Subject: Automatic spray gun for our painting arms

Hello,

We build small painting robots and reciprocators and sell them through dealers to job coaters. We need our own low-pressure automatic spray gun, 1,500 a year. Works cost should stay under 200 euros, and dealers must be able to replace worn parts with hand tools.

The gun clamps on our 8 mm cross rod, which has 3 mm cross keys. It must fit within 160 mm along the spray, 60 mm across and 80 mm high, and weigh under 700 g. The arm accelerates it at up to 30 m/s².

Five lines reach it, all 6 mm tube on R1/8 fittings: paint in, paint return, two separately regulated spraying airs, and control air at 3.5 to 4.5 bar, switched in our cabinet. Paint and control lines are rated 7 bar. Air in the cap may not exceed 0.7 bar, and both spraying airs together should use under 250 L/min of free air.

We want 200 mL of paint a minute in a fan about 250 mm wide at 200 mm distance. Paint must start and stop within 0.1 s, and stop by itself if control air fails. The painter sets the paint flow at the gun, by hand; the setting must hold and be repeatable.

For cleaning, the gun must come off in two minutes with every hose left on the arm. Put back, it must hit within 5 mm of its old place at 200 mm, so nobody re-teaches the robot.

Most paints are solvent-borne, thinned with ketones and esters. Some customers run water-borne paint and leave it in the lines overnight. The zone is explosive: nothing electrical on the gun, and its metal must be earthed.

We have CNC lathes and mills, sheet-metal and welding shops and a grinder. Nearby are moulders, foundries, platers, anodisers, heat treaters, spring makers and the usual seal and fittings wholesalers.

Regards,
Head of Product

# The design

**Hoses that stay behind**

The paint valve has to shut without air and without electricity, and the gun has to leave its five hoses on the arm. Fittings screwed straight into the gun would be lighter, but every cleaning would then open five lines. So I split the gun: a block stays on the rod with all the fittings, and the gun sits on top on one flat joint with five O-rings.

The block is 46 wide, 28 high and 30 mm long. Three air ports lie above two paint ports in its rear face, and the rod passes ahead of the passages. Two M5 screws from below hold the gun and leave its top and sides clean. At 7 bar the five 7.4 mm seal bores lift with 5 × 43 mm² × 0.7 MPa = 151 N; one screw at 4 N m gives about 4,000 N.

Screws alone don't locate the gun. Their 0.5 mm of play over 29 mm lets the spray wander 2 × 0.5/29 × 245 = 8.4 mm at 200 mm distance, against 5 allowed. Two 3 mm dowels, 22 mm apart in 3.1 mm holes, bring that to 2 × 0.1/22 × 237 = 2.2 mm, or 3.2 mm if the holes come out 0.05 mm larger, as their tolerance allows.

On the rod, 0.64 kg at 30 m/s² plus its own weight is 25 N, at most 45 mm off: 1.1 N m. Two M6 set screws at 3 N m press with about 2,500 N each, so friction alone holds 2 × 2,500 × 0.15 × 4 mm = 3 N m. The cross key sets the angle.

**Shutting against 7 bar**

A double-acting cylinder would shut harder, but not when the air fails. I use a single-acting piston in the rear of the body: air opens the needle and a spring shuts it.

The spring has 1.8 mm wire, 11 mm outside and 14 coils, so 8.4 N/mm. It gives 69 N shut and 103 N after the 4 mm stroke. I estimate 21 N of friction in the air seals and 11 N in the packing; paint lifts the needle with 4 N. That leaves 33 N on the seat.

The piston works in a 28 mm bore with a 12 mm stem, so 503 mm² × 0.35 MPa = 176 N. It needs 103 + 32 = 135 N, which leaves 41 N. A 24 mm bore would give only 119 N and wouldn't open fully.

The needle is hardened 420, with a 30 degree cone on the edge of a 1.2 mm orifice. Each needle is lapped into its nozzle, and dealers get the pair as one spare.

Once open, the needle touches only PTFE and rubber for sure, and with an acetal pad behind its spring it could charge up and spark. So the spring pad is brass, 6 g heavier, and the contact faces and threads from needle through piston, knob and cover to body stay bare. The needle spring then carries the charge off at any stroke.

Where the needle leaves the paint, a coned PTFE packing is pushed onto it by its own spring, so nobody has to adjust a gland. That spring gives about 45 N, and 37 N after 0.6 mm of wear; paint pushes back with 34 mm² × 0.7 MPa = 24 N. Behind the packing a vent opens downward, so a leak shows outside and stays out of the cylinder.

**Two airs in one nose**

Both airs are regulated and switched in the cabinet, so the gun needs no air valve. Atomising air goes through six 1.8 mm holes in the nozzle (15.3 mm²) to the cap's centre outlets (5.8 mm²). Fan air goes to the horns (6.1 mm²). Together, 11.9 mm² × 0.8 × 288 m/s × 1.16 for density is about 190 L/min at 0.7 bar.

Fan air enters its ring room through one hole at the side and would favour one horn. An acetal ring, pressed into the nose, covers that room with a flange at 0.8 mm, so the air leaves all round the rim. An O-ring between the same ring and the nozzle parts the two airs. The nozzle can then seat on one face only, the 90 degree cone at its tail, which seals the paint. A second hard seat would fight the first.

The cap centres on the nozzle and is held by a hand-tight ring on M36 x 1. A quarter turn frees it to set the fan upright or level; a PTFE washer keeps the ring from dragging the cap round.

**Setting the flow**

The flow knob moves the needle's rear stop. Its 1 mm pitch gives four turns for the full stroke. A sprung ball drops into 18 flutes, so each click is 0.056 mm and can be read on a dial. I prefer this to a locknut, which needs a tool and shifts the setting as it tightens.

The dial alone would read the same after every whole turn, and one turn missed is 1 mm of stroke. So four rings are cut round the knob's neck, 1 mm apart. Each turn open brings one more out from behind the dial's rear edge, seen square from the side, and all four show at the full 4 mm. A ring starts to show about half a turn early, and counts only once the pointer reaches the long tick. One longer tick on the dial marks zero.

**Bar, drills and what the price leaves out**

A stainless body would stand any paint, but mine is about 280 g in aluminium and would be about 820 g in steel, over the limit by itself. Die casting needs a tool that 1,500 a year pays back slowly, and the bores and threads would still have to be cut. So the body is turned from 6061 bar, milled with flats, drilled and anodised; the block is milled from the same alloy. Every passage is made of straight drillings that a drill reaches from an open end.

Stainless liners in the paint ways would mean more pieces and seals in both body and block. I left them out to hold the price, and water-borne paint pays for it; the linings named at the end are to put that right. Seals that meet paint, and the nozzle's own, are FFKM for the ketones and esters; the other air seals are FKM.

The cap is nickel-plated brass, the spring pad plain brass, the nozzle 303 stainless, the small plastic pieces are turned, and O-rings, fittings, standard screws and dowels are bought.

**Putting it together**

The acetal ring goes into the nose first, then the nozzle, before the needle, to spare the seat. Packing, washer, spring and packing screw follow from behind, then needle and piston, spring and pad. Cover, knob, detent and dial are built aside and screwed on with the knob open. The knob is then turned in to its last click, and the dial is clamped with its long tick at the pointer. Last come the cap and its ring, then the joint seals and the block. Service runs the same way with spanners, keys and a screwdriver: cap by hand, nozzle by a 19 mm hexagon, cylinder by a 34 mm collar.

**Against the brief**

- Size: met, 142.6 × 54 × 71.3 mm with the knob fully out, of 160 × 60 × 80.
- Mass: 610 to 640 g of 700 by estimate, to which the paint ways' linings will add; to be weighed with them.
- Rod and 30 m/s²: met by calculation, 3 N m of grip against 1.1.
- Lines: met; five ports take R1/8 fittings for 6 mm tube.
- 7 bar: the walls are lightly stressed, over the control air port 0.7 × 9.7/(2 × 1.7) = 2 MPa where 6061 yields at about 240; seat and seals are to be leak-tested.
- Spraying air: about 190 L/min at 0.7 bar, met by calculation against 250. The gun itself doesn't limit the pressure: the cabinet's regulators must be locked where a gauge on a test cap reads 0.7 bar.
- 200 mL/min and a 250 mm fan: to be tested. The fan is the doubtful one, since the air is modest for that width; if it stays narrow, the horn jets must grow into the 60 L/min still free.
- Start and stop in 0.1 s: I estimate 50 and 85 ms; to be tested with the real hose.
- Stop without air: the spring shuts the needle if the friction is as estimated; to be tested.
- Flow setting: met. The thread climbs only 1 degree, so the spring can't turn the knob. It clicks, the dial reads within one turn and the four rings show the whole turns, but the flow rises unevenly. The first 0.6 turn opens about 44 percent of the orifice. The needle's pin then holds it below 56 percent until 2.4 turns, where it leaves the orifice.
- Return to place: met, 3.2 mm of 5 with the largest holes. Removal in two minutes: to be timed.
- Solvent paint: suitable by choice of materials; to be proved with the customers' thinners. Water-borne paint overnight: missed; the gun must be flushed after the shift until the paint ways are lined.
- No electrics: met. Earthing runs from nozzle and body through the gun screws to an M5 hole in the block, and from the needle through its spring, the brass pad, knob and cover to the body, if threads, contact faces and screw-head seats are kept bare; resistance to be measured, also at the anodised ring and knob and at the open needle.
- Hand tools for worn parts: met for needle, nozzle, packing and seals.
- 200 euros: not costed, which must be done before release. Bar stock, straight drillings and bought seals serve it; lined paint ways will add to it.

The weak spots are thin walls and soft threads. There is 0.9 mm of metal between the block's paint drillings and the gun screws' head bores, 1.5 mm ahead of the rod bore, 1.7 mm above the air ports, where taper fittings wedge, and 0.8 mm at the nose's outer lip, which a fall without the cap ring could dent. Gun screws and nozzle work in aluminium, so many changes will wear the body. The acetal ring's grip may relax with age, so its press has to be worked out for creep. Trials must also settle three changes: lower air ports if the block bulges with its fittings at 4 N m, a thicker lip if a drop dents it, and steel thread inserts if repeated changes strip the body.

The model below still lacks one thing, which must be in before its release: stainless steel linings in the paint ways of body and block. Seals, remaining walls, mass and price have to be worked out first.

design.py (build123d, millimetres) builds the pieces and their assembly, and ends with product, the parts list, where each made piece names the folder of its shop programs. Its other words: bodies: what moves as one, the first standing still; joins: how the copies of a body hold; joints: a tree, each at 0 in the pose drawn; after: joints that move first; holds_by: the pair that keeps a setting, or hand, or load; stops: copies that meet at the end of a range; followers: pushed along until they touch; springs: their two ends; cables: drawn only; order: each copy with the way it comes from, and how far; show: about six seconds of the product at work; stands: false if it is held, hung or bolted down; mounted: what a wall, door or bench holds; comes_out: pulls right out; part_of: the larger machine; yearly: how many are made in a year; spec: the ratings, loads, sizes and flows of such a product; drives: what moves each axis; tools: tool points with their payload; tolerances: datums, sizes and fits that matter, by piece. Part 1 of 2:

FILE: design.py
"""Low-pressure automatic spray gun on its manifold. It sprays toward -x; x = 0 is the manifold's front face.
Turned pieces lie about their own X axis, and their outlines are lists of (x, diameter)."""
import math
from collections import namedtuple

from build123d import *

# A drilled hole; with "tap" it is threaded to that diameter, "tapped" deep. "point" is the drill's angle, "sink" the mouth's chamfer.
Drilling = namedtuple("Drilling", "at along d depth tap tapped pitch point sink", defaults=(0, 0, 0, 140, 0))
UP, DOWN, AFT, FORE = (0, 0, 1), (0, 0, -1), (1, 0, 0), (-1, 0, 0)
SIDES = (-1, 1)


def tan(degrees):
    return math.tan(math.radians(degrees))


def sin(degrees):
    return math.sin(math.radians(degrees))


def cos(degrees):
    return math.cos(math.radians(degrees))


def cone(d, angle, small=0):
    """Length of a cone of that included angle, from diameter d down to small."""
    return (d - small) / 2 / tan(angle / 2)


FINE = 1  # pitch of the gun's own threads
EDGE = 0.3  # broken edge
LEAD = 0.6  # lead-in of threads and bores
SEAL_LEAD, SEAL_RAMP = 1, 0.8  # ramp that an O-ring passes: length, and change of diameter
TAP_LEAD, TAP_ROOM = 3 * FINE, 1.6 * FINE  # a blind thread is tapped so far past its screw, and drilled so far past the tap

# ---- Manifold: origin in the middle of its lower front edge
MANIFOLD_L, MANIFOLD_W, MANIFOLD_H = 30, 46, 28
BEVEL_TOP, BEVEL_BOTTOM, BEVEL_END = 1.6, 3, 0.4
ROD_D, ROD_X, ROD_Z = 8.2, 5.6, 14.2  # for the machine's 8 mm mounting rod
KEY_W, KEY_DEPTH = 3.2, 3  # takes the rod's 3 mm cross key
EARTH_Z = 4.8
PORT_D, PORT_PITCH, PORT_DRILL = 9.73, 0.907, 8.8  # G1/8 (Rp1/8), for fittings with an R1/8 taper thread
PORT_TAPPED, PORT_DEPTH = 8.8, 10.2  # full thread for the longest R1/8 stud of ISO 7-1 (7.4), then the tap's lead and room under it
AIR_PORT_Y, AIR_PORT_Z = 15, 21.4
PAINT_PORT_Y, PAINT_PORT_Z = 10.5, 7.2
ROD_SCREW_Y, ROD_SCREW_L, ROD_SCREW_SUNK = 8.5, 8, 1.5  # backed off until the rod is in

# ---- Joint between manifold and body
AIR_D, AIR_X, AIR_Y = 4, 21.2, 13.5  # fan air at -y, pilot air in the middle, atomising air at +y
PAINT_D, PAINT_X, PAINT_Y, PAINT_LEAN = 3.5, 13.5, 5, 8  # paint in at -y, return at +y
SCREW_X, SCREW_Y, SCREW_L = 13.8, 14.5, 30
SCREW_CLEAR, SCREW_HEAD_BORE, SCREW_SUNK = 5.5, 9, 5.5
DOWEL_D, DOWEL_L, DOWEL_X, DOWEL_Y, DOWEL_IN = 3, 10, 6, 11, 6
SEAL_BORE, SEAL_DEPTH = 7.4, 1.2  # a tenth under the O-rings, which so stay in the lifted gun
AIR_WAYS = [(AIR_X, y) for y in (-AIR_Y, 0, AIR_Y)]
PAINT_WAYS = [(PAINT_X, s * PAINT_Y) for s in SIDES]
GUN_SCREWS = [(SCREW_X, s * SCREW_Y) for s in SIDES]
DOWELS = [(DOWEL_X, s * DOWEL_Y) for s in SIDES]
AIR_PORTS = [(y, AIR_PORT_Z) for y in (-AIR_PORT_Y, 0, AIR_PORT_Y)]
PAINT_PORTS = [(s * PAINT_PORT_Y, PAINT_PORT_Z) for s in SIDES]
PAINT_DROP = MANIFOLD_H - PAINT_PORT_Z
PAINT_FOOT_Y = PAINT_Y + PAINT_DROP * tan(PAINT_LEAN)
START = 0.5  # a slanted drill starts so far off the face

ROD_BORE = Drilling((ROD_X, -MANIFOLD_W / 2, ROD_Z), (0, 1, 0), ROD_D, MANIFOLD_W)
ROD_MOUTHS = [Drilling((ROD_X, s * MANIFOLD_W / 2, ROD_Z), (0, -s, 0), ROD_D, 1, sink=BEVEL_END) for s in SIDES]
EARTH_HOLE = Drilling((0, 0, EARTH_Z), AFT, 4.2, 12, 5, 9, 0.8, sink=BEVEL_END)  # M5, for the earth lead
PORTS = [Drilling((MANIFOLD_L, y, z), FORE, PORT_DRILL, PORT_DEPTH, PORT_D, PORT_TAPPED, PORT_PITCH, 180, EDGE) for y, z in AIR_PORTS + PAINT_PORTS]
PAINT_LINKS = [Drilling((MANIFOLD_L - PORT_DEPTH, s * PAINT_FOOT_Y, PAINT_PORT_Z), FORE, PAINT_D, MANIFOLD_L - PORT_DEPTH - PAINT_X + 1) for s in SIDES]
AIR_DROPS = [Drilling((x, y, MANIFOLD_H), DOWN, AIR_D, MANIFOLD_H - AIR_PORT_Z + 2) for x, y in AIR_WAYS]
PAINT_DROPS = [Drilling((PAINT_X, s * (PAINT_Y - START * sin(PAINT_LEAN)), MANIFOLD_H + START * cos(PAINT_LEAN)), (0, s * sin(PAINT_LEAN), -cos(PAINT_LEAN)), PAINT_D, 22) for s in SIDES]
DOWEL_SEATS = [Drilling((x, y, MANIFOLD_H), DOWN, DOWEL_D - 0.02, DOWEL_IN + 0.5, sink=EDGE) for x, y in DOWELS]
SCREW_HOLES = [Drilling((x, y, 0), UP, SCREW_CLEAR, MANIFOLD_H) for x, y in GUN_SCREWS]
SCREW_HEADS = [Drilling((x, y, 0), UP, SCREW_HEAD_BORE, SCREW_SUNK, point=180) for x, y in GUN_SCREWS]
ROD_SCREW_HOLES = [Drilling((ROD_X, s * ROD_SCREW_Y, 0), UP, 5, ROD_Z + 0.5, 6, ROD_Z - 1.2, 1, sink=EDGE) for s in SIDES]

# ---- Body: origin on the needle's axis, over the manifold's front face
BODY_D, BODY_BELOW, BODY_ABOVE = 54, 19.7, 23.6
AXIS_Z = MANIFOLD_H + BODY_BELOW
FLATS = [(22.5, 25.2), (-25, 25)]  # each side's slanted flats: degrees over the horizontal, distance from the axis
NOSE_X, SPIGOT_D, SPIGOT_END, NOSE_THREAD = -16, 34.6, -11.7, 36
SHOULDER_X, SHOULDER_D, SHOULDER_R, CONE_END = -1.3, 38.6, 0.5, 3.1
TAPER_X, TAPER_END, TAPER_END_D, TAPER_R = 32, 60, 40.5, 4
TAIL_X, TAIL_D, BODY_END = 62, 36, 65.5
NOSE_THREAD_END = -4
ANNULUS_D, ANNULUS_END = 20, -9  # ring room for the atomising air
PLENUM_D, PLENUM_W, PLENUM_END = 27.8, 4.4, -7  # ring room for the fan air
NOZZLE_THREAD, NOZZLE_SEAT_X = 10, 3.5
CHAMBER_D, CHAMBER_END = 7, 15.5  # paint chamber
NEEDLE_WAY = 3.2
PACKING_BORE, PACKING_FLOOR, PACKING_MOUTH, PACKING_RAMP = 7.2, 18, 7.7, 60
PACKING_SEAT_D, PACKING_ANGLE = 6, 118  # the cone that closes the packing on the needle
GLAND_THREAD, GLAND_X = 10, 23  # the packing screw stops on the shoulder there
STEM_BORE, STEM_BORE_X = 12, 32
CYLINDER_D, CYLINDER_X, CYLINDER_END = 28, 44, 56.5
COVER_THREAD, RELIEF = 32, 2
PILOT_DROP, PILOT_D, CAP_AIR_Y, CAP_AIR_LEAN = 9.5, 3.5, 7.9, 10
LEAK_VENT_X, LEAK_VENT_Y = 33.4, 4.2
NOZZLE_TAPPED, GLAND_TAPPED = NOZZLE_SEAT_X - TAP_ROOM, GLAND_X + TAP_ROOM

BODY_OUTSIDE = [
    (NOSE_X, SPIGOT_D - SEAL_RAMP), (NOSE_X + SEAL_LEAD, SPIGOT_D), (SPIGOT_END, SPIGOT_D), (SPIGOT_END + 0.7, NOSE_THREAD),
    (SHOULDER_X, NOSE_THREAD, SHOULDER_R), (SHOULDER_X, SHOULDER_D), (CONE_END, BODY_D), (TAPER_X, BODY_D), (TAPER_END, TAPER_END_D, TAPER_R),
    (TAIL_X, TAIL_D), (BODY_END - EDGE, TAIL_D), (BODY_END, TAIL_D - 2 * EDGE)]
BODY_FRONT_BORE = [
    (NOSE_X, ANNULUS_D + 2 * EDGE), (NOSE_X + EDGE, ANNULUS_D), (ANNULUS_END, ANNULUS_D), (ANNULUS_END, NOZZLE_THREAD),
    (NOZZLE_TAPPED, NOZZLE_THREAD), (NOZZLE_TAPPED, NOZZLE_THREAD - FINE), (NOZZLE_SEAT_X, NOZZLE_THREAD - FINE),
    (NOZZLE_SEAT_X + cone(NOZZLE_THREAD - FINE, 90, CHAMBER_D), CHAMBER_D), (CHAMBER_END, CHAMBER_D), (CHAMBER_END + cone(CHAMBER_D, 140, NEEDLE_WAY), NEEDLE_WAY)]
BODY_PACKING_BORE = [
    (PACKING_FLOOR - cone(PACKING_SEAT_D, PACKING_ANGLE, NEEDLE_WAY), NEEDLE_WAY), (PACKING_FLOOR, PACKING_SEAT_D), (PACKING_FLOOR, PACKING_BORE),
    (GLAND_X - cone(PACKING_MOUTH, PACKING_RAMP, PACKING_BORE), PACKING_BORE), (GLAND_X, PACKING_MOUTH), (GLAND_X, GLAND_THREAD - FINE),
    (GLAND_TAPPED, GLAND_THREAD - FINE), (GLAND_TAPPED, GLAND_THREAD), (STEM_BORE_X, GLAND_THREAD)]
BODY_CYLINDER = [
    (STEM_BORE_X, STEM_BORE), (CYLINDER_X - SEAL_LEAD, STEM_BORE), (CYLINDER_X, STEM_BORE + SEAL_RAMP), (CYLINDER_X, CYLINDER_D),
    (CYLINDER_END - SEAL_LEAD, CYLINDER_D), (CYLINDER_END, CYLINDER_D + SEAL_RAMP)]
BODY_COVER_THREAD = [(CYLINDER_END, COVER_THREAD + 0.4), (CYLINDER_END + RELIEF, COVER_THREAD + 0.4), (CYLINDER_END + RELIEF, COVER_THREAD), (BODY_END, COVER_THREAD)]

SEAL_SEATS = [Drilling((x, y, -BODY_BELOW), UP, SEAL_BORE, SEAL_DEPTH, point=180) for x, y in AIR_WAYS + PAINT_WAYS]
AIR_RISERS = [Drilling((x, y, -BODY_BELOW), UP, AIR_D, BODY_BELOW + 1.5 - (0 if y else PILOT_DROP)) for x, y in AIR_WAYS]
PAINT_RISERS = [Drilling((PAINT_X, s * PAINT_Y, -BODY_BELOW), (0, -s * sin(PAINT_LEAN), cos(PAINT_LEAN)), PAINT_D, 19.5) for s in SIDES]
FAN_WAY = Drilling((PLENUM_END, -PLENUM_D / 2, 0), AFT, AIR_D, AIR_X - PLENUM_END + 1)
CAP_WAY = Drilling((ANNULUS_END - START, CAP_AIR_Y - START * tan(CAP_AIR_LEAN), 0), (cos(CAP_AIR_LEAN), sin(CAP_AIR_LEAN), 0), AIR_D, 32)
PILOT_WAY = Drilling((CYLINDER_X, 0, -PILOT_DROP), FORE, PILOT_D, CYLINDER_X - AIR_X + 0.5)
LEAK_VENT = Drilling((LEAK_VENT_X, LEAK_VENT_Y, -BODY_BELOW), UP, 2, 17.5)
SCREW_THREADS = [Drilling((x, y, -BODY_BELOW), UP, 4.2, 12.5, 5, 10, 0.8, sink=EDGE) for x, y in GUN_SCREWS]
DOWEL_HOLES = [Drilling((x, y, -BODY_BELOW), UP, DOWEL_D + 0.1, 5, sink=EDGE) for x, y in DOWELS]

# ---- Air cap: origin in the middle of its flat face, horns on Y
CAP_X, CAP_TURN = -30.2, 5
CAP_D, CONE_D, FACE_D, CAP_RIM = 32, 17.2, 17.6, 3
BOSS_D, BOSS_H, DISH_D, DISH_DEPTH = 9.4, 0.5, 4.8, 0.2
HORN_H, HORN_TIP_D, HORN_BLEND, CAP_ROUND = 4.5, 31.4, 3, 0.4
HORN_W, HORN_TAPER = 5, 6  # width at the rim; degrees by which each flank closes toward the centre
CAP_HOLE, CAP_LAND = 3.2, 0.8
CAP_FLANGE_D, CAP_FLANGE_X, CAP_L = 34.6, 6.8, 8.6
CAP_ROOM, CAP_SEAT_X, CAP_FAN_ROOM, CAP_FAN_X = 14, 5.1, 30.2, 6.8
HORN_WAY_D, HORN_WAY_Y, HORN_WAY_END = 2.5, 13.5, -2.1
JETS, JET_ANGLE = [(1.7, 2.7), (1, 1.2)], 35  # diameter and height over the face; degrees forward of square
FACE_HOLES, FACE_HOLE_D = (3.2, 5.8), 0.6  # distances from the axis
NOTCH_AT, NOTCH_L, NOTCH_DEPTH, NOTCH_HOLE_D = 2.9, 6, 1.1, 0.5

CAP_FACE = [(-BOSS_H, BOSS_D - 2 * BOSS_H), (0, BOSS_D), (0, FACE_D), (-HORN_H, FACE_D + 2 * HORN_H)]
CAP_OUTSIDE = [
    (-HORN_H, HORN_TIP_D - 2 * EDGE), (-HORN_H + EDGE, HORN_TIP_D), (CAP_RIM + 0.5, CAP_D), (CAP_FLANGE_X, CAP_D),
    (CAP_FLANGE_X, CAP_FLANGE_D), (CAP_L - EDGE, CAP_FLANGE_D), (CAP_L, CAP_FLANGE_D - 2 * EDGE)]
CAP_INSIDE = [
    (CAP_L, CAP_FAN_ROOM), (CAP_FAN_X, CAP_FAN_ROOM), (CAP_FAN_X, CAP_ROOM + 2 * (CAP_FAN_X - CAP_SEAT_X)), (CAP_SEAT_X, CAP_ROOM), (CAP_LAND + cone(CAP_ROOM, 140, CAP_HOLE), CAP_ROOM),
    (CAP_LAND, CAP_HOLE), (DISH_DEPTH - BOSS_H, CAP_HOLE), (DISH_DEPTH - BOSS_H, DISH_D), (-BOSS_H, DISH_D)]
HORN_WAYS = [Drilling((CAP_FAN_X, s * HORN_WAY_Y, 0), FORE, HORN_WAY_D, CAP_FAN_X - HORN_WAY_END) for s in SIDES]
HORN_JETS = [
    Drilling((-h - START * sin(JET_ANGLE), s * (FACE_D / 2 + h - START * cos(JET_ANGLE)), 0), (sin(JET_ANGLE), s * cos(JET_ANGLE), 0), d,
             START + (HORN_WAY_Y - FACE_D / 2 - h) / cos(JET_ANGLE)) for d, h in JETS for s in SIDES]
FACE_JETS = [Drilling((-BOSS_H, s * y, 0), AFT, FACE_HOLE_D, 3.4) for y in FACE_HOLES for s in SIDES]
NOTCH_JETS = [Drilling((-BOSS_H, 0, s * NOTCH_AT), AFT, NOTCH_HOLE_D, 2.4) for s in SIDES]

# ---- Cap ring: origin in its front face
RING_X, RING_L, RING_D, RING_NOSE_R, RING_MOUTH = -26.3, 21.1, 39.2, 2.9, 32.4
RIBS, RIB_D, RIB_X, RIB_END, RIB_ROOT_D, RIB_GAP, RIB_FLOOR = 80, 41, 6.6, 17, 39.35, 0.95, 0.35
RING_LIP, RING_BORE, RING_GROOVE_X, RING_GROOVE_W, RING_GROOVE_D = 2, 35, 11.7, 2.1, 37
WASHER_D, WASHER_HOLE, WASHER_T = 34.8, 32.2, CAP_X + CAP_FLANGE_X - RING_X - RING_LIP
RIB_RAMP = (RIB_D - RING_D) / 2
RING_OUTSIDE = [
    (0, RING_D, RING_NOSE_R), (RIB_X, RING_D), (RIB_X + RIB_RAMP, RIB_D), (RIB_END - RIB_RAMP, RIB_D), (RIB_END, RING_D), (RING_L - EDGE, RING_D), (RING_L, RING_D - 2 * EDGE)]
RING_INSIDE = [
    (RING_L, NOSE_THREAD), (RING_GROOVE_X + RING_GROOVE_W, NOSE_THREAD), (RING_GROOVE_X + RING_GROOVE_W, RING_GROOVE_D), (RING_GROOVE_X, RING_GROOVE_D),
    (RING_GROOVE_X, RING_BORE), (RING_LIP, RING_BORE), (RING_LIP, RING_MOUTH), (EDGE, RING_MOUTH), (0, RING_MOUTH + 2 * EDGE)]

# ---- Fluid nozzle: origin at its tip
TIP_X = CAP_X - BOSS_H
ORIFICE, TIP_D, TIP_L, SEAT_X = 1.2, 2.2, 1.7, 2.4
NOZZLE_BORE, NOZZLE_CONE_D, NOZZLE_FACE_X, NOZZLE_SEAT_D = 6.1, 8, 6.1, 18
NOZZLE_HEX, NOZZLE_HEAD_D, NOZZLE_HEX_X, NOZZLE_HEAD_END = 19, 21, 8.3, 12
SKIRT_D, SKIRT_END = 16.8, 17.7  # its O-ring parts the two airs inside the separator ring, so that only the tail's cone seats
SKIRT_GROOVE_X, SKIRT_GROOVE_W, SKIRT_GROOVE_D = 14.4, 2, 14.6
NOZZLE_NECK, NOZZLE_TAIL = 8.6, 8.6
NOZZLE_THREAD_X, NOZZLE_THREAD_END = ANNULUS_END - TIP_X, NOZZLE_TAPPED - TAP_LEAD - TIP_X
AIR_HOLES, AIR_HOLE_D, AIR_HOLE_CIRCLE = 6, 1.8, 11.2
NOZZLE_FACE_D = CAP_ROOM + 2 * (NOZZLE_FACE_X - BOSS_H - CAP_SEAT_X)  # on the cap's 90 degree seat
NOZZLE_TAPER_X = NOZZLE_SEAT_X - TIP_X + cone(NOZZLE_THREAD - FINE, 90, NOZZLE_TAIL)  # on the body's 90 degree seat
NOZZLE_END_D = 6.8
NOZZLE_L = NOZZLE_TAPER_X + cone(NOZZLE_TAIL, 90, NOZZLE_END_D)
NOZZLE_FRONT = [
    (0, TIP_D), (TIP_L, TIP_D), (TIP_L + cone(NOZZLE_CONE_D, 90, TIP_D), NOZZLE_CONE_D), (NOZZLE_FACE_X, NOZZLE_CONE_D), (NOZZLE_FACE_X, NOZZLE_FACE_D),
    (NOZZLE_FACE_X + cone(NOZZLE_SEAT_D, 90, NOZZLE_FACE_D), NOZZLE_SEAT_D), (NOZZLE_HEX_X, NOZZLE_SEAT_D), (NOZZLE_HEX_X, NOZZLE_HEX),
    (NOZZLE_HEX_X + LEAD, NOZZLE_HEAD_D), (NOZZLE_HEAD_END, NOZZLE_HEAD_D)]
NOZZLE_REAR = [
    (NOZZLE_HEAD_END, SKIRT_D), (SKIRT_END - EDGE, SKIRT_D), (SKIRT_END, SKIRT_D - 2 * EDGE),
    (SKIRT_END, NOZZLE_NECK), (NOZZLE_THREAD_X, NOZZLE_NECK), (NOZZLE_THREAD_X, NOZZLE_THREAD), (NOZZLE_THREAD_END - 0.7, NOZZLE_THREAD),
    (NOZZLE_THREAD_END, NOZZLE_TAIL), (NOZZLE_TAPER_X, NOZZLE_TAIL), (NOZZLE_L, NOZZLE_END_D)]
SEAT_D, SEAT_ANGLE = 5.8, 60  # the needle's slimmer cone seals on the edge between this one and the orifice
SEAT_END = SEAT_X + cone(SEAT_D, SEAT_ANGLE, ORIFICE)
NOZZLE_INSIDE = [(NOZZLE_L, NOZZLE_BORE), (SEAT_END + cone(NOZZLE_BORE, 140, SEAT_D), NOZZLE_BORE), (SEAT_END, SEAT_D), (SEAT_X, ORIFICE), (0, ORIFICE)]
NOZZLE_AIR_HOLES = [
    Drilling((NOZZLE_FACE_X, AIR_HOLE_CIRCLE / 2 * cos(a), AIR_HOLE_CIRCLE / 2 * sin(a)), AFT, AIR_HOLE_D, SKIRT_END - NOZZLE_FACE_X) for a in range(0, 360, 360 // AIR_HOLES)]

# ---- Separator ring, pressed into the nose and 0.4 clear of the nozzle's head: origin on the nose's face
SEPARATOR_D, SEPARATOR_HOLE, SEPARATOR_SPIGOT, SEPARATOR_PRESS = 23, 17, 4, 0.08
BAFFLE_D, BAFFLE_T, BAFFLE_GAP = 33, 1.5, 0.8  # covers the fan air's ring room; the air leaves all round its rim, so both horns blow alike
SEPARATOR_T = BAFFLE_GAP + BAFFLE_T
SEPARATOR_SPIGOT_D = ANNULUS_D + SEPARATOR_PRESS
SEPARATOR_OUTSIDE = [
    (-SEPARATOR_T, BAFFLE_D), (-BAFFLE_GAP, BAFFLE_D), (-BAFFLE_GAP, SEPARATOR_D), (0, SEPARATOR_D), (0, SEPARATOR_SPIGOT_D),
    (SEPARATOR_SPIGOT - LEAD, SEPARATOR_SPIGOT_D), (SEPARATOR_SPIGOT, SEPARATOR_SPIGOT_D - LEAD)]
SEPARATOR_INSIDE = [(SEPARATOR_SPIGOT, SEPARATOR_HOLE), (SEAL_LEAD - SEPARATOR_T, SEPARATOR_HOLE), (-SEPARATOR_T, SEPARATOR_HOLE + SEAL_RAMP)]

# ---- Piston: origin in the face that the pilot air pushes
STROKE, PISTON_X = 4, 45
PISTON_PLAY = 0.1  # head and stem are h8 in H8 bores after anodising, and each pair is cut in one chucking
STEM_L, STEM_GROOVE_X, STEM_GROOVE_W, STEM_GROOVE_D = 10.5, -9, 2.4, 8.85
HEAD_L, HEAD_GROOVE_W, HEAD_GROOVE_D = 6.4, 2.4, 24.85
HUB_D, HUB_END, GUIDE_D, PISTON_END = 12, 13.5, 7, 35
NEEDLE_HOLE, NEEDLE_END, NEEDLE_SCREW_X, NEEDLE_SCREW_L = 3, 14.5, 10.2, 4
STEM_D, HEAD_D = STEM_BORE - PISTON_PLAY, CYLINDER_D - PISTON_PLAY
PISTON_FRONT = [
    (-STEM_L, STEM_D - 2 * EDGE), (-STEM_L + EDGE, STEM_D), (0, STEM_D), (0, HEAD_D - 2 * EDGE), (EDGE, HEAD_D)]
PISTON_REAR = [
    (HEAD_L - EDGE, HEAD_D), (HEAD_L, HEAD_D - 2 * EDGE), (HEAD_L, HUB_D), (HUB_END, HUB_D), (HUB_END, GUIDE_D),
    (PISTON_END - LEAD, GUIDE_D), (PISTON_END, GUIDE_D - 2 * LEAD)]
PISTON_GROOVES = [(STEM_GROOVE_X, STEM_GROOVE_W, STEM_GROOVE_D), ((HEAD_L - HEAD_GROOVE_W) / 2, HEAD_GROOVE_W, HEAD_GROOVE_D)]  # x, width, root
NEEDLE_SCREW_HOLE = Drilling((NEEDLE_SCREW_X, 0, HUB_D / 2), DOWN, 2.5, HUB_D + 2, 3, HUB_D + 1.2, 0.5)

# ---- Needle: origin at its point
NEEDLE_D, POINT_D, PIN_D, NECK_D, NECK_W = 2.97, 0.8, 0.9, 2.4, 3.2
NEEDLE_ANGLE = 30  # too blunt to lock in the seat
NEEDLE_L = PISTON_X + NEEDLE_END - TIP_X
NECK_X = PISTON_X + NEEDLE_SCREW_X - TIP_X - NECK_W / 2
NEEDLE_POINT = [
    (0, POINT_D), (SEAT_X - cone(ORIFICE, NEEDLE_ANGLE, PIN_D), PIN_D), (SEAT_X + cone(NEEDLE_D, NEEDLE_ANGLE, ORIFICE), NEEDLE_D)]

# ---- Needle packing: origin on the floor of its bore
# A spring drives its cone into the body's and so onto the needle, and follows up creep and wear; an O-ring seals the way round it.
PACKING_D, PACKING_HOLE, PACKING_TIP_D, PACKING_NECK_D = 7.1, 2.95, 3.5, 5.8
PACKING_TRAVEL, PACKING_END = 0.6, 4.4  # what it can advance as it wears; its back
PACKING_GROOVE_X, PACKING_GROOVE_W, PACKING_GROOVE_D = 1.8, 1.4, 5.6
FOLLOWER_D, FOLLOWER_HOLE, FOLLOWER_T = 7, 3.2, 0.5  # ISO 7089 M3, between packing and spring
PACKING_OUTSIDE = [
    *[(-cone(PACKING_SEAT_D, PACKING_ANGLE, d), d) for d in (PACKING_TIP_D, PACKING_NECK_D)],
    (PACKING_TRAVEL, PACKING_NECK_D), (PACKING_TRAVEL, PACKING_D), (PACKING_END, PACKING_D)]

# ---- Packing screw, a cup for the spring that is screwed home and never set: origin on the body's shoulder
GLAND_END_D, GLAND_NOSE_D, GLAND_NOSE_L, GLAND_L = 8.6, 8.8, TAP_ROOM + TAP_LEAD, 10.2
GLAND_RECESS_D, GLAND_RECESS_L, GLAND_SLOT_W, GLAND_SLOT_DEPTH = 7.1, 7.6, 1.5, 1.3
GLAND_OUTSIDE = [
    (0, GLAND_END_D), (EDGE, GLAND_NOSE_D), (GLAND_NOSE_L, GLAND_NOSE_D), (GLAND_NOSE_L + LEAD, GLAND_THREAD),
    (GLAND_L - LEAD, GLAND_THREAD), (GLAND_L, GLAND_THREAD - 2 * LEAD)]

# ---- Cylinder cover, whose hexagon is the bright collar: origin on the body's rear face
COLLAR_D, COLLAR_HEX, COLLAR_L, COVER_TURN = 36.6, 34, 4, -7
COVER_SPIGOT, GUIDE_BOSS_D, COVER_END, SLEEVE_BORE = 7.5, 27.1, 20, 27.2
COVER_ROOM, COVER_GUIDE_D, KNOB_THREAD, COVER_RELIEF_X = 26, 16.2, 18, 9.2
STOP_ROOM, STOP_ROOM_X, BOSS_ROOT_R = 20.6, 0.5, 0.5  # the room narrows round the stop ring, and leaves the boss a wall of over 3
DETENT_X, BALL_D, CLICKS = 6.6, 3, 18
SLEEVE_SCREW_X, SLEEVE_SCREW_L, SCREW_GROOVE_W, SCREW_GROOVE_D = 11.6, 4, 3.4, 25.2
COVER_FRONT = [
    (-COVER_SPIGOT, COVER_THREAD - 2 * LEAD), (-COVER_SPIGOT + LEAD, COVER_THREAD), (0, COVER_THREAD), (0, COLLAR_D - 2 * EDGE), (EDGE, COLLAR_D)]
COVER_REAR = [
    (COLLAR_L - EDGE, COLLAR_D), (COLLAR_L, COLLAR_D - 2 * EDGE), (COLLAR_L, GUIDE_BOSS_D, BOSS_ROOT_R), (COVER_END - LEAD, GUIDE_BOSS_D), (COVER_END, GUIDE_BOSS_D - 2 * LEAD)]
COVER_INSIDE = [
    (COVER_END, KNOB_THREAD), (COVER_RELIEF_X + RELIEF, KNOB_THREAD), (COVER_RELIEF_X + RELIEF, KNOB_THREAD + 0.4), (COVER_RELIEF_X, KNOB_THREAD + 0.4),
    (COVER_RELIEF_X, COVER_GUIDE_D), (COLLAR_L, COVER_GUIDE_D), (COLLAR_L, STOP_ROOM), (STOP_ROOM_X, STOP_ROOM),
    (STOP_ROOM_X - cone(COVER_ROOM, 90, STOP_ROOM), COVER_ROOM), (-COVER_SPIGOT + LEAD, COVER_ROOM), (-COVER_SPIGOT, COVER_ROOM + 2 * LEAD)]
COVER_GROOVES = [(-RELIEF, RELIEF, COVER_THREAD - 1.5), (SLEEVE_SCREW_X - SCREW_GROOVE_W / 2, SCREW_GROOVE_W, SCREW_GROOVE_D)]
DETENT_HOLE = Drilling((DETENT_X, 0, GUIDE_BOSS_D / 2), DOWN, BALL_D + 0.1, 7)
BREATHER = Drilling((COLLAR_L / 2, 0, -COLLAR_HEX / 2), UP, 1.5, 7.5)  # vents the spring's room

# ---- Sleeve, the knob's dial: origin on the collar
SLEEVE_X = BODY_END + COLLAR_L
SLEEVE_D, SLEEVE_L, RIM_D, RIM_X, RIM_RAMP, RIM_BEVEL = 33.4, 22.2, 36, 14.7, 1.4, 1.5
SLEEVE_MOUTH, SLEEVE_STEP = 25.5, 16.5
TICK_DEPTH, TICK_FROM, TICK_TO, ZERO_FROM = 0.25, 13.8, 15.7, 12.5  # one tick a click; the zero is longer and runs into the mouth
SLEEVE_OUTSIDE = [
    (0, SLEEVE_D - 2 * EDGE), (EDGE, SLEEVE_D), (RIM_X, SLEEVE_D), (RIM_X + RIM_RAMP, RIM_D), (SLEEVE_L - RIM_BEVEL, RIM_D), (SLEEVE_L, RIM_D - 2 * RIM_BEVEL)]
SLEEVE_INSIDE = [(SLEEVE_L, SLEEVE_MOUTH), (SLEEVE_STEP, SLEEVE_MOUTH), (SLEEVE_STEP, SLEEVE_BORE), (LEAD, SLEEVE_BORE), (0, SLEEVE_BORE + 2 * LEAD)]
SLEEVE_SCREW_HOLE = Drilling((SLEEVE_SCREW_X - COLLAR_L, SLEEVE_D / 2, 0), (0, -1, 0), 2.5, 6.5, 3, 4.5, 0.5)

# ---- Flow knob, drawn fully open: origin at its inner end
STOP_WIRE, STOP_GAP, STOP_X = 1.6, 3.5, 2.4  # DIN 7993 A16
KNOB_X = SLEEVE_X - STOP_WIRE / 2 - STOP_X
KNOB_D, KNOB_L, KNOB_HEAD_X, KNOB_BEVEL = 25, 41.6, 29.7, 0.7
KNURLS, KNURL_ROOT_D, KNURL_GAP, KNURL_FLOOR = 80, 23.65, 0.76, 0.2  # the knurl's ribs are hobbed
BARREL_D, KNOB_THREAD_X, KNOB_NECK_X, KNOB_NECK_D = 16, 13.2, 23.8, 23
FLUTE_D, FLUTE_DEPTH, FLUTE_END = 4, 0.4, 11.6
KNOB_BORE, KNOB_FLOOR = 11.5, 38
POINTER_FROM, POINTER_TO, POINTER_TURN = 7, 11, -COVER_TURN  # read against the sleeve's ticks
TURN_RINGS = [SLEEVE_X + SLEEVE_L - KNOB_X + turn * FINE for turn in range(STROKE // FINE)]  # each turn open brings one more out of the sleeve
KNOB_FRONT = [
    (0, BARREL_D - 2 * LEAD), (LEAD, BARREL_D), (KNOB_THREAD_X, BARREL_D), (KNOB_THREAD_X, KNOB_THREAD - 2 * LEAD), (KNOB_THREAD_X + LEAD, KNOB_THREAD),
    (KNOB_NECK_X, KNOB_THREAD), (KNOB_NECK_X, KNOB_NECK_D - 2 * EDGE), (KNOB_NECK_X + EDGE, KNOB_NECK_D),
    *[(x + along, KNOB_NECK_D - 2 * deep) for x in TURN_RINGS for along, deep in ((0, 0), (TICK_DEPTH, TICK_DEPTH), (2 * TICK_DEPTH, 0))],
    (KNOB_HEAD_X, KNOB_NECK_D), (KNOB_HEAD_X + KNOB_BEVEL, KNOB_D)]
KNOB_REAR = [(KNOB_L - KNOB_BEVEL, KNOB_D), (KNOB_L, KNOB_D - 2 * KNOB_BEVEL)]
KNOB_INSIDE = [(KNOB_FLOOR, KNOB_BORE), (LEAD, KNOB_BORE), (0, KNOB_BORE + 2 * LEAD)]
KNOB_RELIEF = (KNOB_NECK_X - RELIEF, RELIEF, KNOB_THREAD - 1.5)

# ---- Spring pad: origin on the knob's floor; its stem is the needle's rear stop
PAD_X = KNOB_X + KNOB_FLOOR
PAD_D, PAD_T, PAD_PIVOT_D, PAD_PIVOT_L = 11.3, 2.5, 6, 0.5
PAD_L = PAD_X - PISTON_X - PISTON_END - STROKE
PAD_OUTSIDE = [
    (-PAD_L, GUIDE_D - 2 * LEAD), (-PAD_L + LEAD, GUIDE_D), (-PAD_T, GUIDE_D), (-PAD_T, PAD_D), (-PAD_PIVOT_L, PAD_D), (0, PAD_PIVOT_D)]

# ---- Springs
Spring = namedtuple("Spring", "wire outer coils free fitted")
SPRING_X = PISTON_X + HUB_END
NEEDLE_SPRING = Spring(1.8, 11, 14, 51.5, PAD_X - PAD_T - SPRING_X)  # 69 N shut, 103 N open
FOLLOWER_X = PACKING_FLOOR + PACKING_END
PACKING_SPRING_X = FOLLOWER_X + FOLLOWER_T
PACKING_SPRING = Spring(1, 6.8, 3.5, 11.2, GLAND_X + GLAND_RECESS_L - PACKING_SPRING_X)
BALL_Z = BARREL_D / 2 - FLUTE_DEPTH + BALL_D / 2
DETENT_WIRE, DETENT_OUTER = 0.4, 2.8
DETENT_SEAT_Z = BALL_Z + math.sqrt((BALL_D / 2) ** 2 - (DETENT_OUTER / 2 - DETENT_WIRE) ** 2)
DETENT_TOP_Z = math.sqrt((SLEEVE_BORE / 2) ** 2 - (DETENT_OUTER / 2) ** 2)
DETENT_SPRING = Spring(DETENT_WIRE, DETENT_OUTER, 3, 4.2, DETENT_TOP_Z - DETENT_SEAT_Z)  # 5 N in a flute, 7 N on a crest

# ---- Bought fittings: origin on the manifold's rear face
TUBE_D, FITTING_THREAD_L = 6, 6.5  # R1/8 to ISO 7-1, made up to its useful length; the taper is drawn parallel
AIR_FITTING_D, AIR_FITTING_L, AIR_FITTING_KEY, AIR_FITTING_MOUTH = 11.8, 12, 4, 9.6
GUIDE_RING_L, BUTTON_GAP, BUTTON_L, BUTTON_D, BUTTON_NECK = 1.8, 1.3, 1.4, 11.6, 8
PAINT_FITTING_HEX, PAINT_FITTING_CORNERS, PAINT_FITTING_BORE = 12, 13.4, 4
PAINT_HEX_END, NUT_X, NUT_L, NUT_THREAD, PAINT_STUD_END = 10.2, 11.2, 10, 10, 17.5


def section(points):
    """Half section of a turned shape, from (x, diameter) or (x, diameter, corner radius)."""
    with BuildSketch() as half:
        with BuildLine():
            Polyline([(p[0], p[1] / 2) for p in points], close=True)
        make_face()
        for x, d, radius in (p for p in points if len(p) == 3):
            fillet(half.vertices().sort_by_distance((x, d / 2))[0], radius)
    return half.sketch


def solid(points):
    """The same for a shape that is closed on the axis."""
    return section([(points[0][0], 0), *points, (points[-1][0], 0)])


def groove(x, width, root, outer=40):
    return section([(x, root), (x + width, root), (x + width, outer), (x, outer)])


def drilled(holes):
    """What drills and taps take out."""
    rooms = []
    for h in holes:
        r = (h.tap or h.d) / 2
        mouth = [(r + h.sink, 0), (r, h.sink)] if h.sink else [(r, 0)]
        threaded = [(r, h.tapped), (h.d / 2, h.tapped)] if h.tap else []
        wall = [(h.d / 2, h.depth)] if h.depth > h.tapped else []
        with BuildPart() as room:
            with BuildSketch(Plane.XZ):
                with BuildLine():
                    Polyline((0, 0), *mouth, *threaded, *wall, (0, h.depth + cone(h.d, h.point)), close=True)
                make_face()
            revolve(axis=Axis.Z)
        rooms.append(Plane(h.at, z_dir=h.along) * room.part)
    return rooms


def serration(x, outer, root, gap, floor, count):
    """The gaps of a straight serration, across the axis at x."""
    with BuildSketch(Plane.YZ.offset(x)) as gaps:
        with PolarLocations(0, count):
            Polygon((root / 2, -floor / 2), (outer / 2, -gap / 2), (outer / 2 + 1, -gap / 2), (outer / 2 + 1, gap / 2), (outer / 2, gap / 2), (root / 2, floor / 2), align=None)
    return gaps.sketch


def corners(x, across, outer):
    """What is milled off a round to leave a hexagon, its corners on Y."""
    with BuildSketch(Plane.YZ.offset(x)) as waste:
        Circle(outer / 2 + 1)
        RegularPolygon(across / 2, 6, major_radius=False, mode=Mode.SUBTRACT)
    return waste.sketch


def make_manifold():
    with BuildPart() as manifold:
        Box(MANIFOLD_L, MANIFOLD_W, MANIFOLD_H, align=(Align.MIN, Align.CENTER, Align.MIN))
        chamfer(manifold.edges().filter_by(Axis.X).group_by(Axis.Z)[-1], BEVEL_TOP)
        chamfer(manifold.edges().filter_by(Axis.X).group_by(Axis.Z)[0], BEVEL_BOTTOM)
        ends = manifold.edges().group_by(Axis.X)
        chamfer(ends[0] + ends[-1], BEVEL_END)
        with Locations([(ROD_X, s * MANIFOLD_W / 2, MANIFOLD_H / 2) for s in SIDES]):
            Box(KEY_W, 2 * KEY_DEPTH, MANIFOLD_H, mode=Mode.SUBTRACT)
        for holes in ([ROD_BORE, EARTH_HOLE], ROD_MOUTHS, PORTS, PAINT_LINKS, AIR_DROPS, PAINT_DROPS, DOWEL_SEATS, SCREW_HOLES, SCREW_HEADS, ROD_SCREW_HOLES):
            add(drilled(holes), mode=Mode.SUBTRACT)
    return manifold.part


def make_body():
    with BuildPart() as body:
        revolve(section(BODY_OUTSIDE + (BODY_FRONT_BORE + BODY_PACKING_BORE + BODY_CYLINDER + BODY_COVER_THREAD)[::-1]), Axis.X)
        revolve(groove(NOSE_X, PLENUM_END - NOSE_X, PLENUM_D - PLENUM_W, PLENUM_D + PLENUM_W), Axis.X, mode=Mode.SUBTRACT)
        split(bisect_by=Plane.XY.offset(BODY_ABOVE), keep=Keep.BOTTOM)
        split(bisect_by=Plane.XY.offset(-BODY_BELOW), keep=Keep.TOP)
        for angle, distance in FLATS:
            for s in SIDES:
                out = Vector(0, s * cos(angle), sin(angle))
                split(bisect_by=Plane(out * distance, z_dir=out), keep=Keep.BOTTOM)
        for holes in (SEAL_SEATS, AIR_RISERS, PAINT_RISERS, [FAN_WAY, CAP_WAY, PILOT_WAY, LEAK_VENT], SCREW_THREADS, DOWEL_HOLES):
            add(drilled(holes), mode=Mode.SUBTRACT)
    return body.part


def horn_flank(y):
    """Half the width of a horn, y from the axis."""
    return HORN_W / 2 - (CAP_D / 2 - y) * tan(HORN_TAPER)


def cap_cone(r):
    """x of the coned face, r from the axis."""
    return CAP_RIM * (2 * r - CONE_D) / (CAP_D - CONE_D)


def make_air_cap():
    near, far = FACE_D / 2 - 2.5, CAP_D / 2 + 6
    with BuildPart() as cap:
        # Coned face and horns, larger than the piece; the turned outline trims them.
        revolve(solid([(cap_cone(1), 2), (cap_cone(far + 4), 2 * far + 8), (CAP_L + 1, 2 * far + 8)]), Axis.X)
        with BuildSketch(Plane.YZ.offset(CAP_L)):
            with PolarLocations(0, 2):
                Polygon((near, -horn_flank(near)), (far, -horn_flank(far)), (far, horn_flank(far)), (near, horn_flank(near)), align=None)
        extrude(amount=-CAP_L - HORN_H - 4)
        fillet(cap.edges().filter_by(GeomType.HYPERBOLA).filter_by(lambda e: e.length > 12), HORN_BLEND)
        revolve(solid([(-BOSS_H, FACE_D - 6), (1, FACE_D - 6)]), Axis.X)
        revolve(section(CAP_FACE + CAP_OUTSIDE + CAP_INSIDE), Axis.X, mode=Mode.INTERSECT)
        outer = cap.edges().filter_by(lambda e: math.hypot((e @ 0.5).Y, (e @ 0.5).Z) > HORN_TIP_D / 2 + 0.05)
        fillet(outer.filter_by(lambda e: (e @ 0.5).X < CAP_RIM and e.geom_type != GeomType.LINE), CAP_ROUND)  # along the rim and up the horns
        for s in SIDES:  # vee notches beside the centre hole
            with BuildSketch(Plane.YZ.offset(-BOSS_H)):
                with Locations((0, s * NOTCH_AT)):
                    Polygon((-NOTCH_L / 2, 0), (0, -1.05 * NOTCH_DEPTH), (NOTCH_L / 2, 0), (0, 1.05 * NOTCH_DEPTH), align=None)
            loft([cap.pending_faces.pop(), Vertex(NOTCH_DEPTH - BOSS_H, 0, s * NOTCH_AT)], mode=Mode.SUBTRACT)
        for holes in (HORN_WAYS, HORN_JETS, FACE_JETS, NOTCH_JETS):
            add(drilled(holes), mode=Mode.SUBTRACT)
    return cap.part


def make_cap_ring():
    with BuildPart() as ring:
        revolve(section(RING_OUTSIDE + RING_INSIDE), Axis.X)
        extrude(serration(RIB_X, RIB_D, RIB_ROOT_D, RIB_GAP, RIB_FLOOR, RIBS), RIB_END - RIB_X, dir=AFT, mode=Mode.SUBTRACT)
    return ring.part


def make_slip_washer():
    with BuildPart() as washer:
        revolve(groove(0, WASHER_T, WASHER_HOLE, WASHER_D), Axis.X)
    return washer.part


def make_fluid_nozzle():
    with BuildPart() as nozzle:
        revolve(section(NOZZLE_FRONT + NOZZLE_REAR + NOZZLE_INSIDE), Axis.X)
        revolve(groove(SKIRT_GROOVE_X, SKIRT_GROOVE_W, SKIRT_GROOVE_D), Axis.X, mode=Mode.SUBTRACT)
        extrude(corners(NOZZLE_HEX_X, NOZZLE_HEX, NOZZLE_HEAD_D), NOZZLE_HEAD_END - NOZZLE_HEX_X, dir=AFT, mode=Mode.SUBTRACT)
        add(drilled(NOZZLE_AIR_HOLES), mode=Mode.SUBTRACT)
    return nozzle.part


def make_separator_ring():
    with BuildPart() as separator:
        revolve(section(SEPARATOR_OUTSIDE + SEPARATOR_INSIDE), Axis.X)
    return separator.part


def make_needle():
    with BuildPart() as needle:
        revolve(solid([*NEEDLE_POINT, (NEEDLE_L - EDGE, NEEDLE_D), (NEEDLE_L, NEEDLE_D - 2 * EDGE)]), Axis.X)
        revolve(groove(NECK_X, NECK_W, NECK_D), Axis.X, mode=Mode.SUBTRACT)  # for the piston's set screws
    return needle.part


def make_needle_packing():
    with BuildPart() as packing:
        revolve(section([(PACKING_OUTSIDE[0][0], PACKING_HOLE), *PACKING_OUTSIDE, (PACKING_END, PACKING_HOLE)]), Axis.X)
        revolve(groove(PACKING_GROOVE_X, PACKING_GROOVE_W, PACKING_GROOVE_D), Axis.X, mode=Mode.SUBTRACT)
    return packing.part


def make_packing_screw():
    with BuildPart() as screw:
        revolve(section([*GLAND_OUTSIDE, (GLAND_L, NEEDLE_WAY), (GLAND_RECESS_L, NEEDLE_WAY), (GLAND_RECESS_L, GLAND_RECESS_D), (0, GLAND_RECESS_D)]), Axis.X)
        with Locations((GLAND_L, 0, 0)):
            Box(2 * GLAND_SLOT_DEPTH, GLAND_THREAD + 2, GLAND_SLOT_W, mode=Mode.SUBTRACT)
    return screw.part


def make_piston():
    with BuildPart() as piston:
        revolve(solid(PISTON_FRONT + PISTON_REAR), Axis.X)
        for seal in PISTON_GROOVES:
            revolve(groove(*seal), Axis.X, mode=Mode.SUBTRACT)
        revolve(solid([(-STEM_L, NEEDLE_HOLE + 2 * EDGE), (-STEM_L + EDGE, NEEDLE_HOLE), (NEEDLE_END, NEEDLE_HOLE)]), Axis.X, mode=Mode.SUBTRACT)
        add(drilled([NEEDLE_SCREW_HOLE]), mode=Mode.SUBTRACT)
    return piston.part


def make_cylinder_cover():
    with BuildPart() as cover:
        revolve(section(COVER_FRONT + COVER_REAR + COVER_INSIDE), Axis.X)
        for cut in COVER_GROOVES:
            revolve(groove(*cut), Axis.X, mode=Mode.SUBTRACT)
        extrude(corners(0, COLLAR_HEX, COLLAR_D + 2), COLLAR_L, dir=AFT, mode=Mode.SUBTRACT)
        add(drilled([DETENT_HOLE, BREATHER]), mode=Mode.SUBTRACT)
    return cover.part


def make_sleeve():
    with BuildPart() as sleeve:
        revolve(section(SLEEVE_OUTSIDE + SLEEVE_INSIDE), Axis.X)
        add(drilled([SLEEVE_SCREW_HOLE]), mode=Mode.SUBTRACT)
        for k in range(CLICKS):
            start = TICK_FROM if k else ZERO_FROM
            with BuildSketch(Plane.XY.rotated((k * 360 / CLICKS, 0, 0)).offset(start)):
                Polygon((SLEEVE_L - TICK_DEPTH, 0), (SLEEVE_L, -TICK_DEPTH), (SLEEVE_L, TICK_DEPTH), align=None)
            extrude(amount=TICK_TO - start, mode=Mode.SUBTRACT)
    return sleeve.part


def make_flow_knob():
    with BuildPart() as knob:
        revolve(solid(KNOB_FRONT + KNOB_REAR), Axis.X)
        revolve(solid(KNOB_INSIDE), Axis.X, mode=Mode.SUBTRACT)
        revolve(groove(*KNOB_RELIEF), Axis.X, mode=Mode.SUBTRACT)
        with Locations(Plane.YZ.offset(STOP_X)):
            Torus(BARREL_D / 2 + 0.1, STOP_WIRE / 2 + 0.1, mode=Mode.SUBTRACT)  # groove for DIN 7993 A16
        with BuildSketch(Plane.YZ):  # the detent's flutes
            with PolarLocations(BARREL_D / 2 - FLUTE_DEPTH + FLUTE_D / 2, CLICKS, start_angle=90):
                Circle(FLUTE_D / 2)
        extrude(amount=FLUTE_END, mode=Mode.SUBTRACT)
        extrude(serration(KNOB_HEAD_X, KNOB_D, KNURL_ROOT_D, KNURL_GAP, KNURL_FLOOR, KNURLS), KNOB_L - KNOB_HEAD_X, dir=AFT, mode=Mode.SUBTRACT)
        with BuildSketch(Plane.XY.rotated((POINTER_TURN, 0, 0)).offset(POINTER_FROM)):
            Polygon((KNOB_L - TICK_DEPTH, 0), (KNOB_L, -TICK_DEPTH), (KNOB_L, TICK_DEPTH), align=None)
        extrude(amount=POINTER_TO - POINTER_FROM, mode=Mode.SUBTRACT)
    return knob.part


def make_spring_pad():
    with BuildPart() as pad:
        revolve(solid(PAD_OUTSIDE), Axis.X)
    return pad.part


def coil(spring):
    with BuildPart() as tube:
        with BuildSketch():
            Circle(spring.outer / 2)
            Circle(spring.outer / 2 - spring.wire, mode=Mode.SUBTRACT)
        extrude(amount=spring.fitted)
    return tube.part


def make_needle_spring():
    return coil(NEEDLE_SPRING)


def make_packing_spring():
    return coil(PACKING_SPRING)


def make_detent_spring():
    return coil(DETENT_SPRING)


# ---- Bought parts
def make_air_fitting():
    with BuildPart() as fitting:
        revolve(solid([(-FITTING_THREAD_L, PORT_D - 2 * LEAD), (LEAD - FITTING_THREAD_L, PORT_D), (0, PORT_D), (0, AIR_FITTING_D - 2 * EDGE),
                       (EDGE, AIR_FITTING_D), (AIR_FITTING_L, AIR_FITTING_D)]), Axis.X)
        revolve(solid([(1, TUBE_D + 0.2), (AIR_FITTING_L - 5, TUBE_D + 0.2), (AIR_FITTING_L - 5, AIR_FITTING_MOUTH), (AIR_FITTING_L, AIR_FITTING_MOUTH)]), Axis.X, mode=Mode.SUBTRACT)
        with BuildSketch(Plane.YZ.offset(1)):  # it is driven through its bore
            RegularPolygon(AIR_FITTING_KEY / 2, 6, major_radius=False)
        extrude(amount=-FITTING_THREAD_L - 1, mode=Mode.SUBTRACT)
    return fitting.part


def make_air_fitting_collar():
    button = AIR_FITTING_L + GUIDE_RING_L + BUTTON_GAP
    with BuildPart() as collar:
        revolve(section([
            (AIR_FITTING_L - 5, TUBE_D + 0.2), (AIR_FITTING_L - 5, AIR_FITTING_MOUTH), (AIR_FITTING_L, AIR_FITTING_MOUTH), (AIR_FITTING_L, AIR_FITTING_D),
            (button - BUTTON_GAP - EDGE, AIR_FITTING_D), (button - BUTTON_GAP, AIR_FITTING_D - 2 * EDGE), (button - BUTTON_GAP, BUTTON_NECK), (button, BUTTON_NECK), (button, BUTTON_D),
            (button + BUTTON_L - EDGE, BUTTON_D), (button + BUTTON_L, BUTTON_D - 2 * EDGE), (button + BUTTON_L, TUBE_D + 1), (button + BUTTON_L - 0.4, TUBE_D + 0.2)]), Axis.X)
    return collar.part


def make_paint_fitting():
    with BuildPart() as fitting:
        revolve(section([
            (-FITTING_THREAD_L, PAINT_FITTING_BORE), (-FITTING_THREAD_L, PORT_D - 2 * LEAD), (LEAD - FITTING_THREAD_L, PORT_D), (0, PORT_D), (0, PAINT_FITTING_HEX - EDGE),
            (LEAD, PAINT_FITTING_CORNERS), (PAINT_HEX_END - LEAD, PAINT_FITTING_CORNERS), (PAINT_HEX_END, PAINT_FITTING_HEX - EDGE), (PAINT_HEX_END, NUT_THREAD),
            (PAINT_STUD_END, NUT_THREAD), (PAINT_STUD_END, TUBE_D + 0.1), (PAINT_HEX_END, TUBE_D + 0.1), (PAINT_HEX_END, PAINT_FITTING_BORE)]), Axis.X)
        extrude(corners(0, PAINT_FITTING_HEX, PAINT_FITTING_CORNERS), PAINT_HEX_END, dir=AFT, mode=Mode.SUBTRACT)
    return fitting.part


def make_paint_fitting_nut():
    end = NUT_X + NUT_L
    with BuildPart() as nut:
        revolve(section([
            (NUT_X, NUT_THREAD), (NUT_X, PAINT_FITTING_HEX - EDGE), (NUT_X + LEAD, PAINT_FITTING_CORNERS), (end - LEAD, PAINT_FITTING_CORNERS), (end, PAINT_FITTING_HEX - 1),
            (end, TUBE_D + 0.1), (PAINT_STUD_END, TUBE_D + 0.1), (PAINT_STUD_END, NUT_THREAD)]), Axis.X)
        extrude(corners(NUT_X, PAINT_FITTING_HEX, PAINT_FITTING_CORNERS), NUT_L, dir=AFT, mode=Mode.SUBTRACT)
    return nut.part


def make_o_ring(bore, cord):
    with BuildPart() as ring:
        Torus((bore + cord) / 2, cord / 2)
    return ring.part


def make_gun_screw():  # ISO 4762 M5
    with BuildPart() as screw:
        Cylinder(8.5 / 2, 5, align=(Align.CENTER, Align.CENTER, Align.MIN))
        chamfer(screw.faces().sort_by(Axis.Z)[-1].edges(), 0.4)
        Cylinder(5 / 2, SCREW_L, align=(Align.CENTER, Align.CENTER, Align.MAX))
        chamfer(screw.faces().sort_by(Axis.Z)[0].edges(), LEAD)
        with BuildSketch(Plane.XY.offset(5)):
            RegularPolygon(4 / 2, 6, major_radius=False)
        extrude(amount=-2.75, mode=Mode.SUBTRACT)
    return screw.part

def make_set_screw(d, length):  # ISO 4026
    with BuildPart() as screw:
        Cylinder(d / 2, length, align=(Align.CENTER, Align.CENTER, Align.MAX))
        chamfer(screw.faces().sort_by(Axis.Z)[0].edges(), min(0.12 * d, LEAD))
        with BuildSketch():
            RegularPolygon(d / 4, 6, major_radius=False)
        extrude(amount=-0.39 * length, mode=Mode.SUBTRACT)
    return screw.part


def make_dowel():  # ISO 2338
    with BuildPart() as dowel:
        Cylinder(DOWEL_D / 2, DOWEL_L, align=(Align.CENTER, Align.CENTER, Align.MIN))
        chamfer(dowel.edges().filter_by(GeomType.CIRCLE), EDGE)
    return dowel.part


def make_packing_washer():  # ISO 7089
    with BuildPart() as washer:
        with BuildSketch():
            Circle(FOLLOWER_D / 2)
            Circle(FOLLOWER_HOLE / 2, mode=Mode.SUBTRACT)
        extrude(amount=FOLLOWER_T)
    return washer.part


def make_detent_ball():
    with BuildPart() as ball:
        Sphere(BALL_D / 2)
    return ball.part


def make_stop_ring():
    gap = math.degrees(2 * math.asin(STOP_GAP / BARREL_D))
    with BuildPart() as ring:
        Torus(BARREL_D / 2, STOP_WIRE / 2, major_angle=360 - gap, rotation=(0, 0, gap / 2))
    return ring.part


def on_axis(x):
    return Pos(x, 0, AXIS_Z)


def detent_at(r):
    return on_axis(BODY_END + DETENT_X) * Rot(COVER_TURN, 0, 0) * Pos(0, 0, r)


ALONG = Rot(0, 90, 0)  # lays a part's Z along the needle
O_RINGS = {"Cap O-ring": (34.5, 1.5), "Nozzle O-ring": (14, 1.5), "Packing O-ring": (5.5, 1), "Stem O-ring": (8.75, 1.8), "Piston O-ring": (24.3, 1.8),
           "Air O-ring": (4.5, 1.5), "Paint O-ring": (4.5, 1.5)}  # bore, cord
WETTED = ("Nozzle O-ring", "Packing O-ring", "Paint O-ring")  # white FFKM, which ketones and esters don't swell; the black FKM rings meet only air

if __name__ == "__main__":
    rings = {name: make_o_ring(*size) for name, size in O_RINGS.items()}
    air_fitting, air_collar, paint_fitting, paint_nut = make_air_fitting(), make_air_fitting_collar(), make_paint_fitting(), make_paint_fitting_nut()
    dowel, gun_screw, rod_screw = make_dowel(), make_gun_screw(), make_set_screw(6, ROD_SCREW_L)
    assembly = Compound(children=[
        Location() * make_manifold(),  # Manifold-1
        *[Pos(MANIFOLD_L, y, z) * air_fitting for y, z in AIR_PORTS],  # Air fitting
        *[Pos(MANIFOLD_L, y, z) * air_collar for y, z in AIR_PORTS],  # Air fitting collar
        *[Pos(MANIFOLD_L, y, z) * paint_fitting for y, z in PAINT_PORTS],  # Paint fitting
        *[Pos(MANIFOLD_L, y, z) * paint_nut for y, z in PAINT_PORTS],  # Paint fitting nut
        *[Pos(ROD_X, s * ROD_SCREW_Y, ROD_SCREW_SUNK) * Rot(180, 0, 0) * rod_screw for s in SIDES],  # Rod set screw
        *[Pos(x, y, MANIFOLD_H - DOWEL_IN) * dowel for x, y in DOWELS],  # Dowel
        *[Pos(x, y, MANIFOLD_H + SEAL_DEPTH / 2) * rings["Air O-ring"] for x, y in AIR_WAYS],  # Air O-ring
        *[Pos(x, y, MANIFOLD_H + SEAL_DEPTH / 2) * rings["Paint O-ring"] for x, y in PAINT_WAYS],  # Paint O-ring
        *[Pos(x, y, SCREW_SUNK) * Rot(180, 0, 0) * gun_screw for x, y in GUN_SCREWS],  # Gun screw
        on_axis(0) * make_body(),  # Body-1
        on_axis(NOSE_X) * make_separator_ring(),  # Separator ring-1
        on_axis(TIP_X) * make_fluid_nozzle(),  # Fluid nozzle-1
        on_axis(TIP_X + SKIRT_GROOVE_X + SKIRT_GROOVE_W / 2) * ALONG * rings["Nozzle O-ring"],  # Nozzle O-ring-1
        on_axis(CAP_X) * Rot(CAP_TURN, 0, 0) * make_air_cap(),  # Air cap-1
        on_axis(RING_X) * make_cap_ring(),  # Cap ring-1
        on_axis(RING_X + RING_LIP) * make_slip_washer(),  # Slip washer-1
        on_axis(RING_X + RING_GROOVE_X + RING_GROOVE_W / 2) * ALONG * rings["Cap O-ring"],  # Cap O-ring-1
        on_axis(PACKING_FLOOR) * make_needle_packing(),  # Needle packing-1
        on_axis(PACKING_FLOOR + PACKING_GROOVE_X + PACKING_GROOVE_W / 2) * ALONG * rings["Packing O-ring"],  # Packing O-ring-1
        on_axis(FOLLOWER_X) * ALONG * make_packing_washer(),  # Packing washer-1
        on_axis(PACKING_SPRING_X) * ALONG * make_packing_spring(),  # Packing spring-1
        on_axis(GLAND_X) * make_packing_screw(),  # Packing screw-1
        on_axis(TIP_X) * make_needle(),  # Needle-1
        on_axis(PISTON_X) * make_piston(),  # Piston-1
        on_axis(PISTON_X + STEM_GROOVE_X + STEM_GROOVE_W / 2) * ALONG * rings["Stem O-ring"],  # Stem O-ring-1
        on_axis(PISTON_X + HEAD_L / 2) * ALONG * rings["Piston O-ring"],  # Piston O-ring-1
        *[on_axis(PISTON_X + NEEDLE_SCREW_X) * Rot(turn, 0, 0) * Pos(0, 0, NECK_D / 2 + NEEDLE_SCREW_L) * make_set_screw(3, NEEDLE_SCREW_L) for turn in (0, 180)],  # Needle set screw
        on_axis(SPRING_X) * ALONG * make_needle_spring(),  # Needle spring-1
        on_axis(PAD_X) * make_spring_pad(),  # Spring pad-1
        on_axis(BODY_END) * Rot(COVER_TURN, 0, 0) * make_cylinder_cover(),  # Cylinder cover-1
        on_axis(KNOB_X) * Rot(COVER_TURN, 0, 0) * make_flow_knob(),  # Flow knob-1
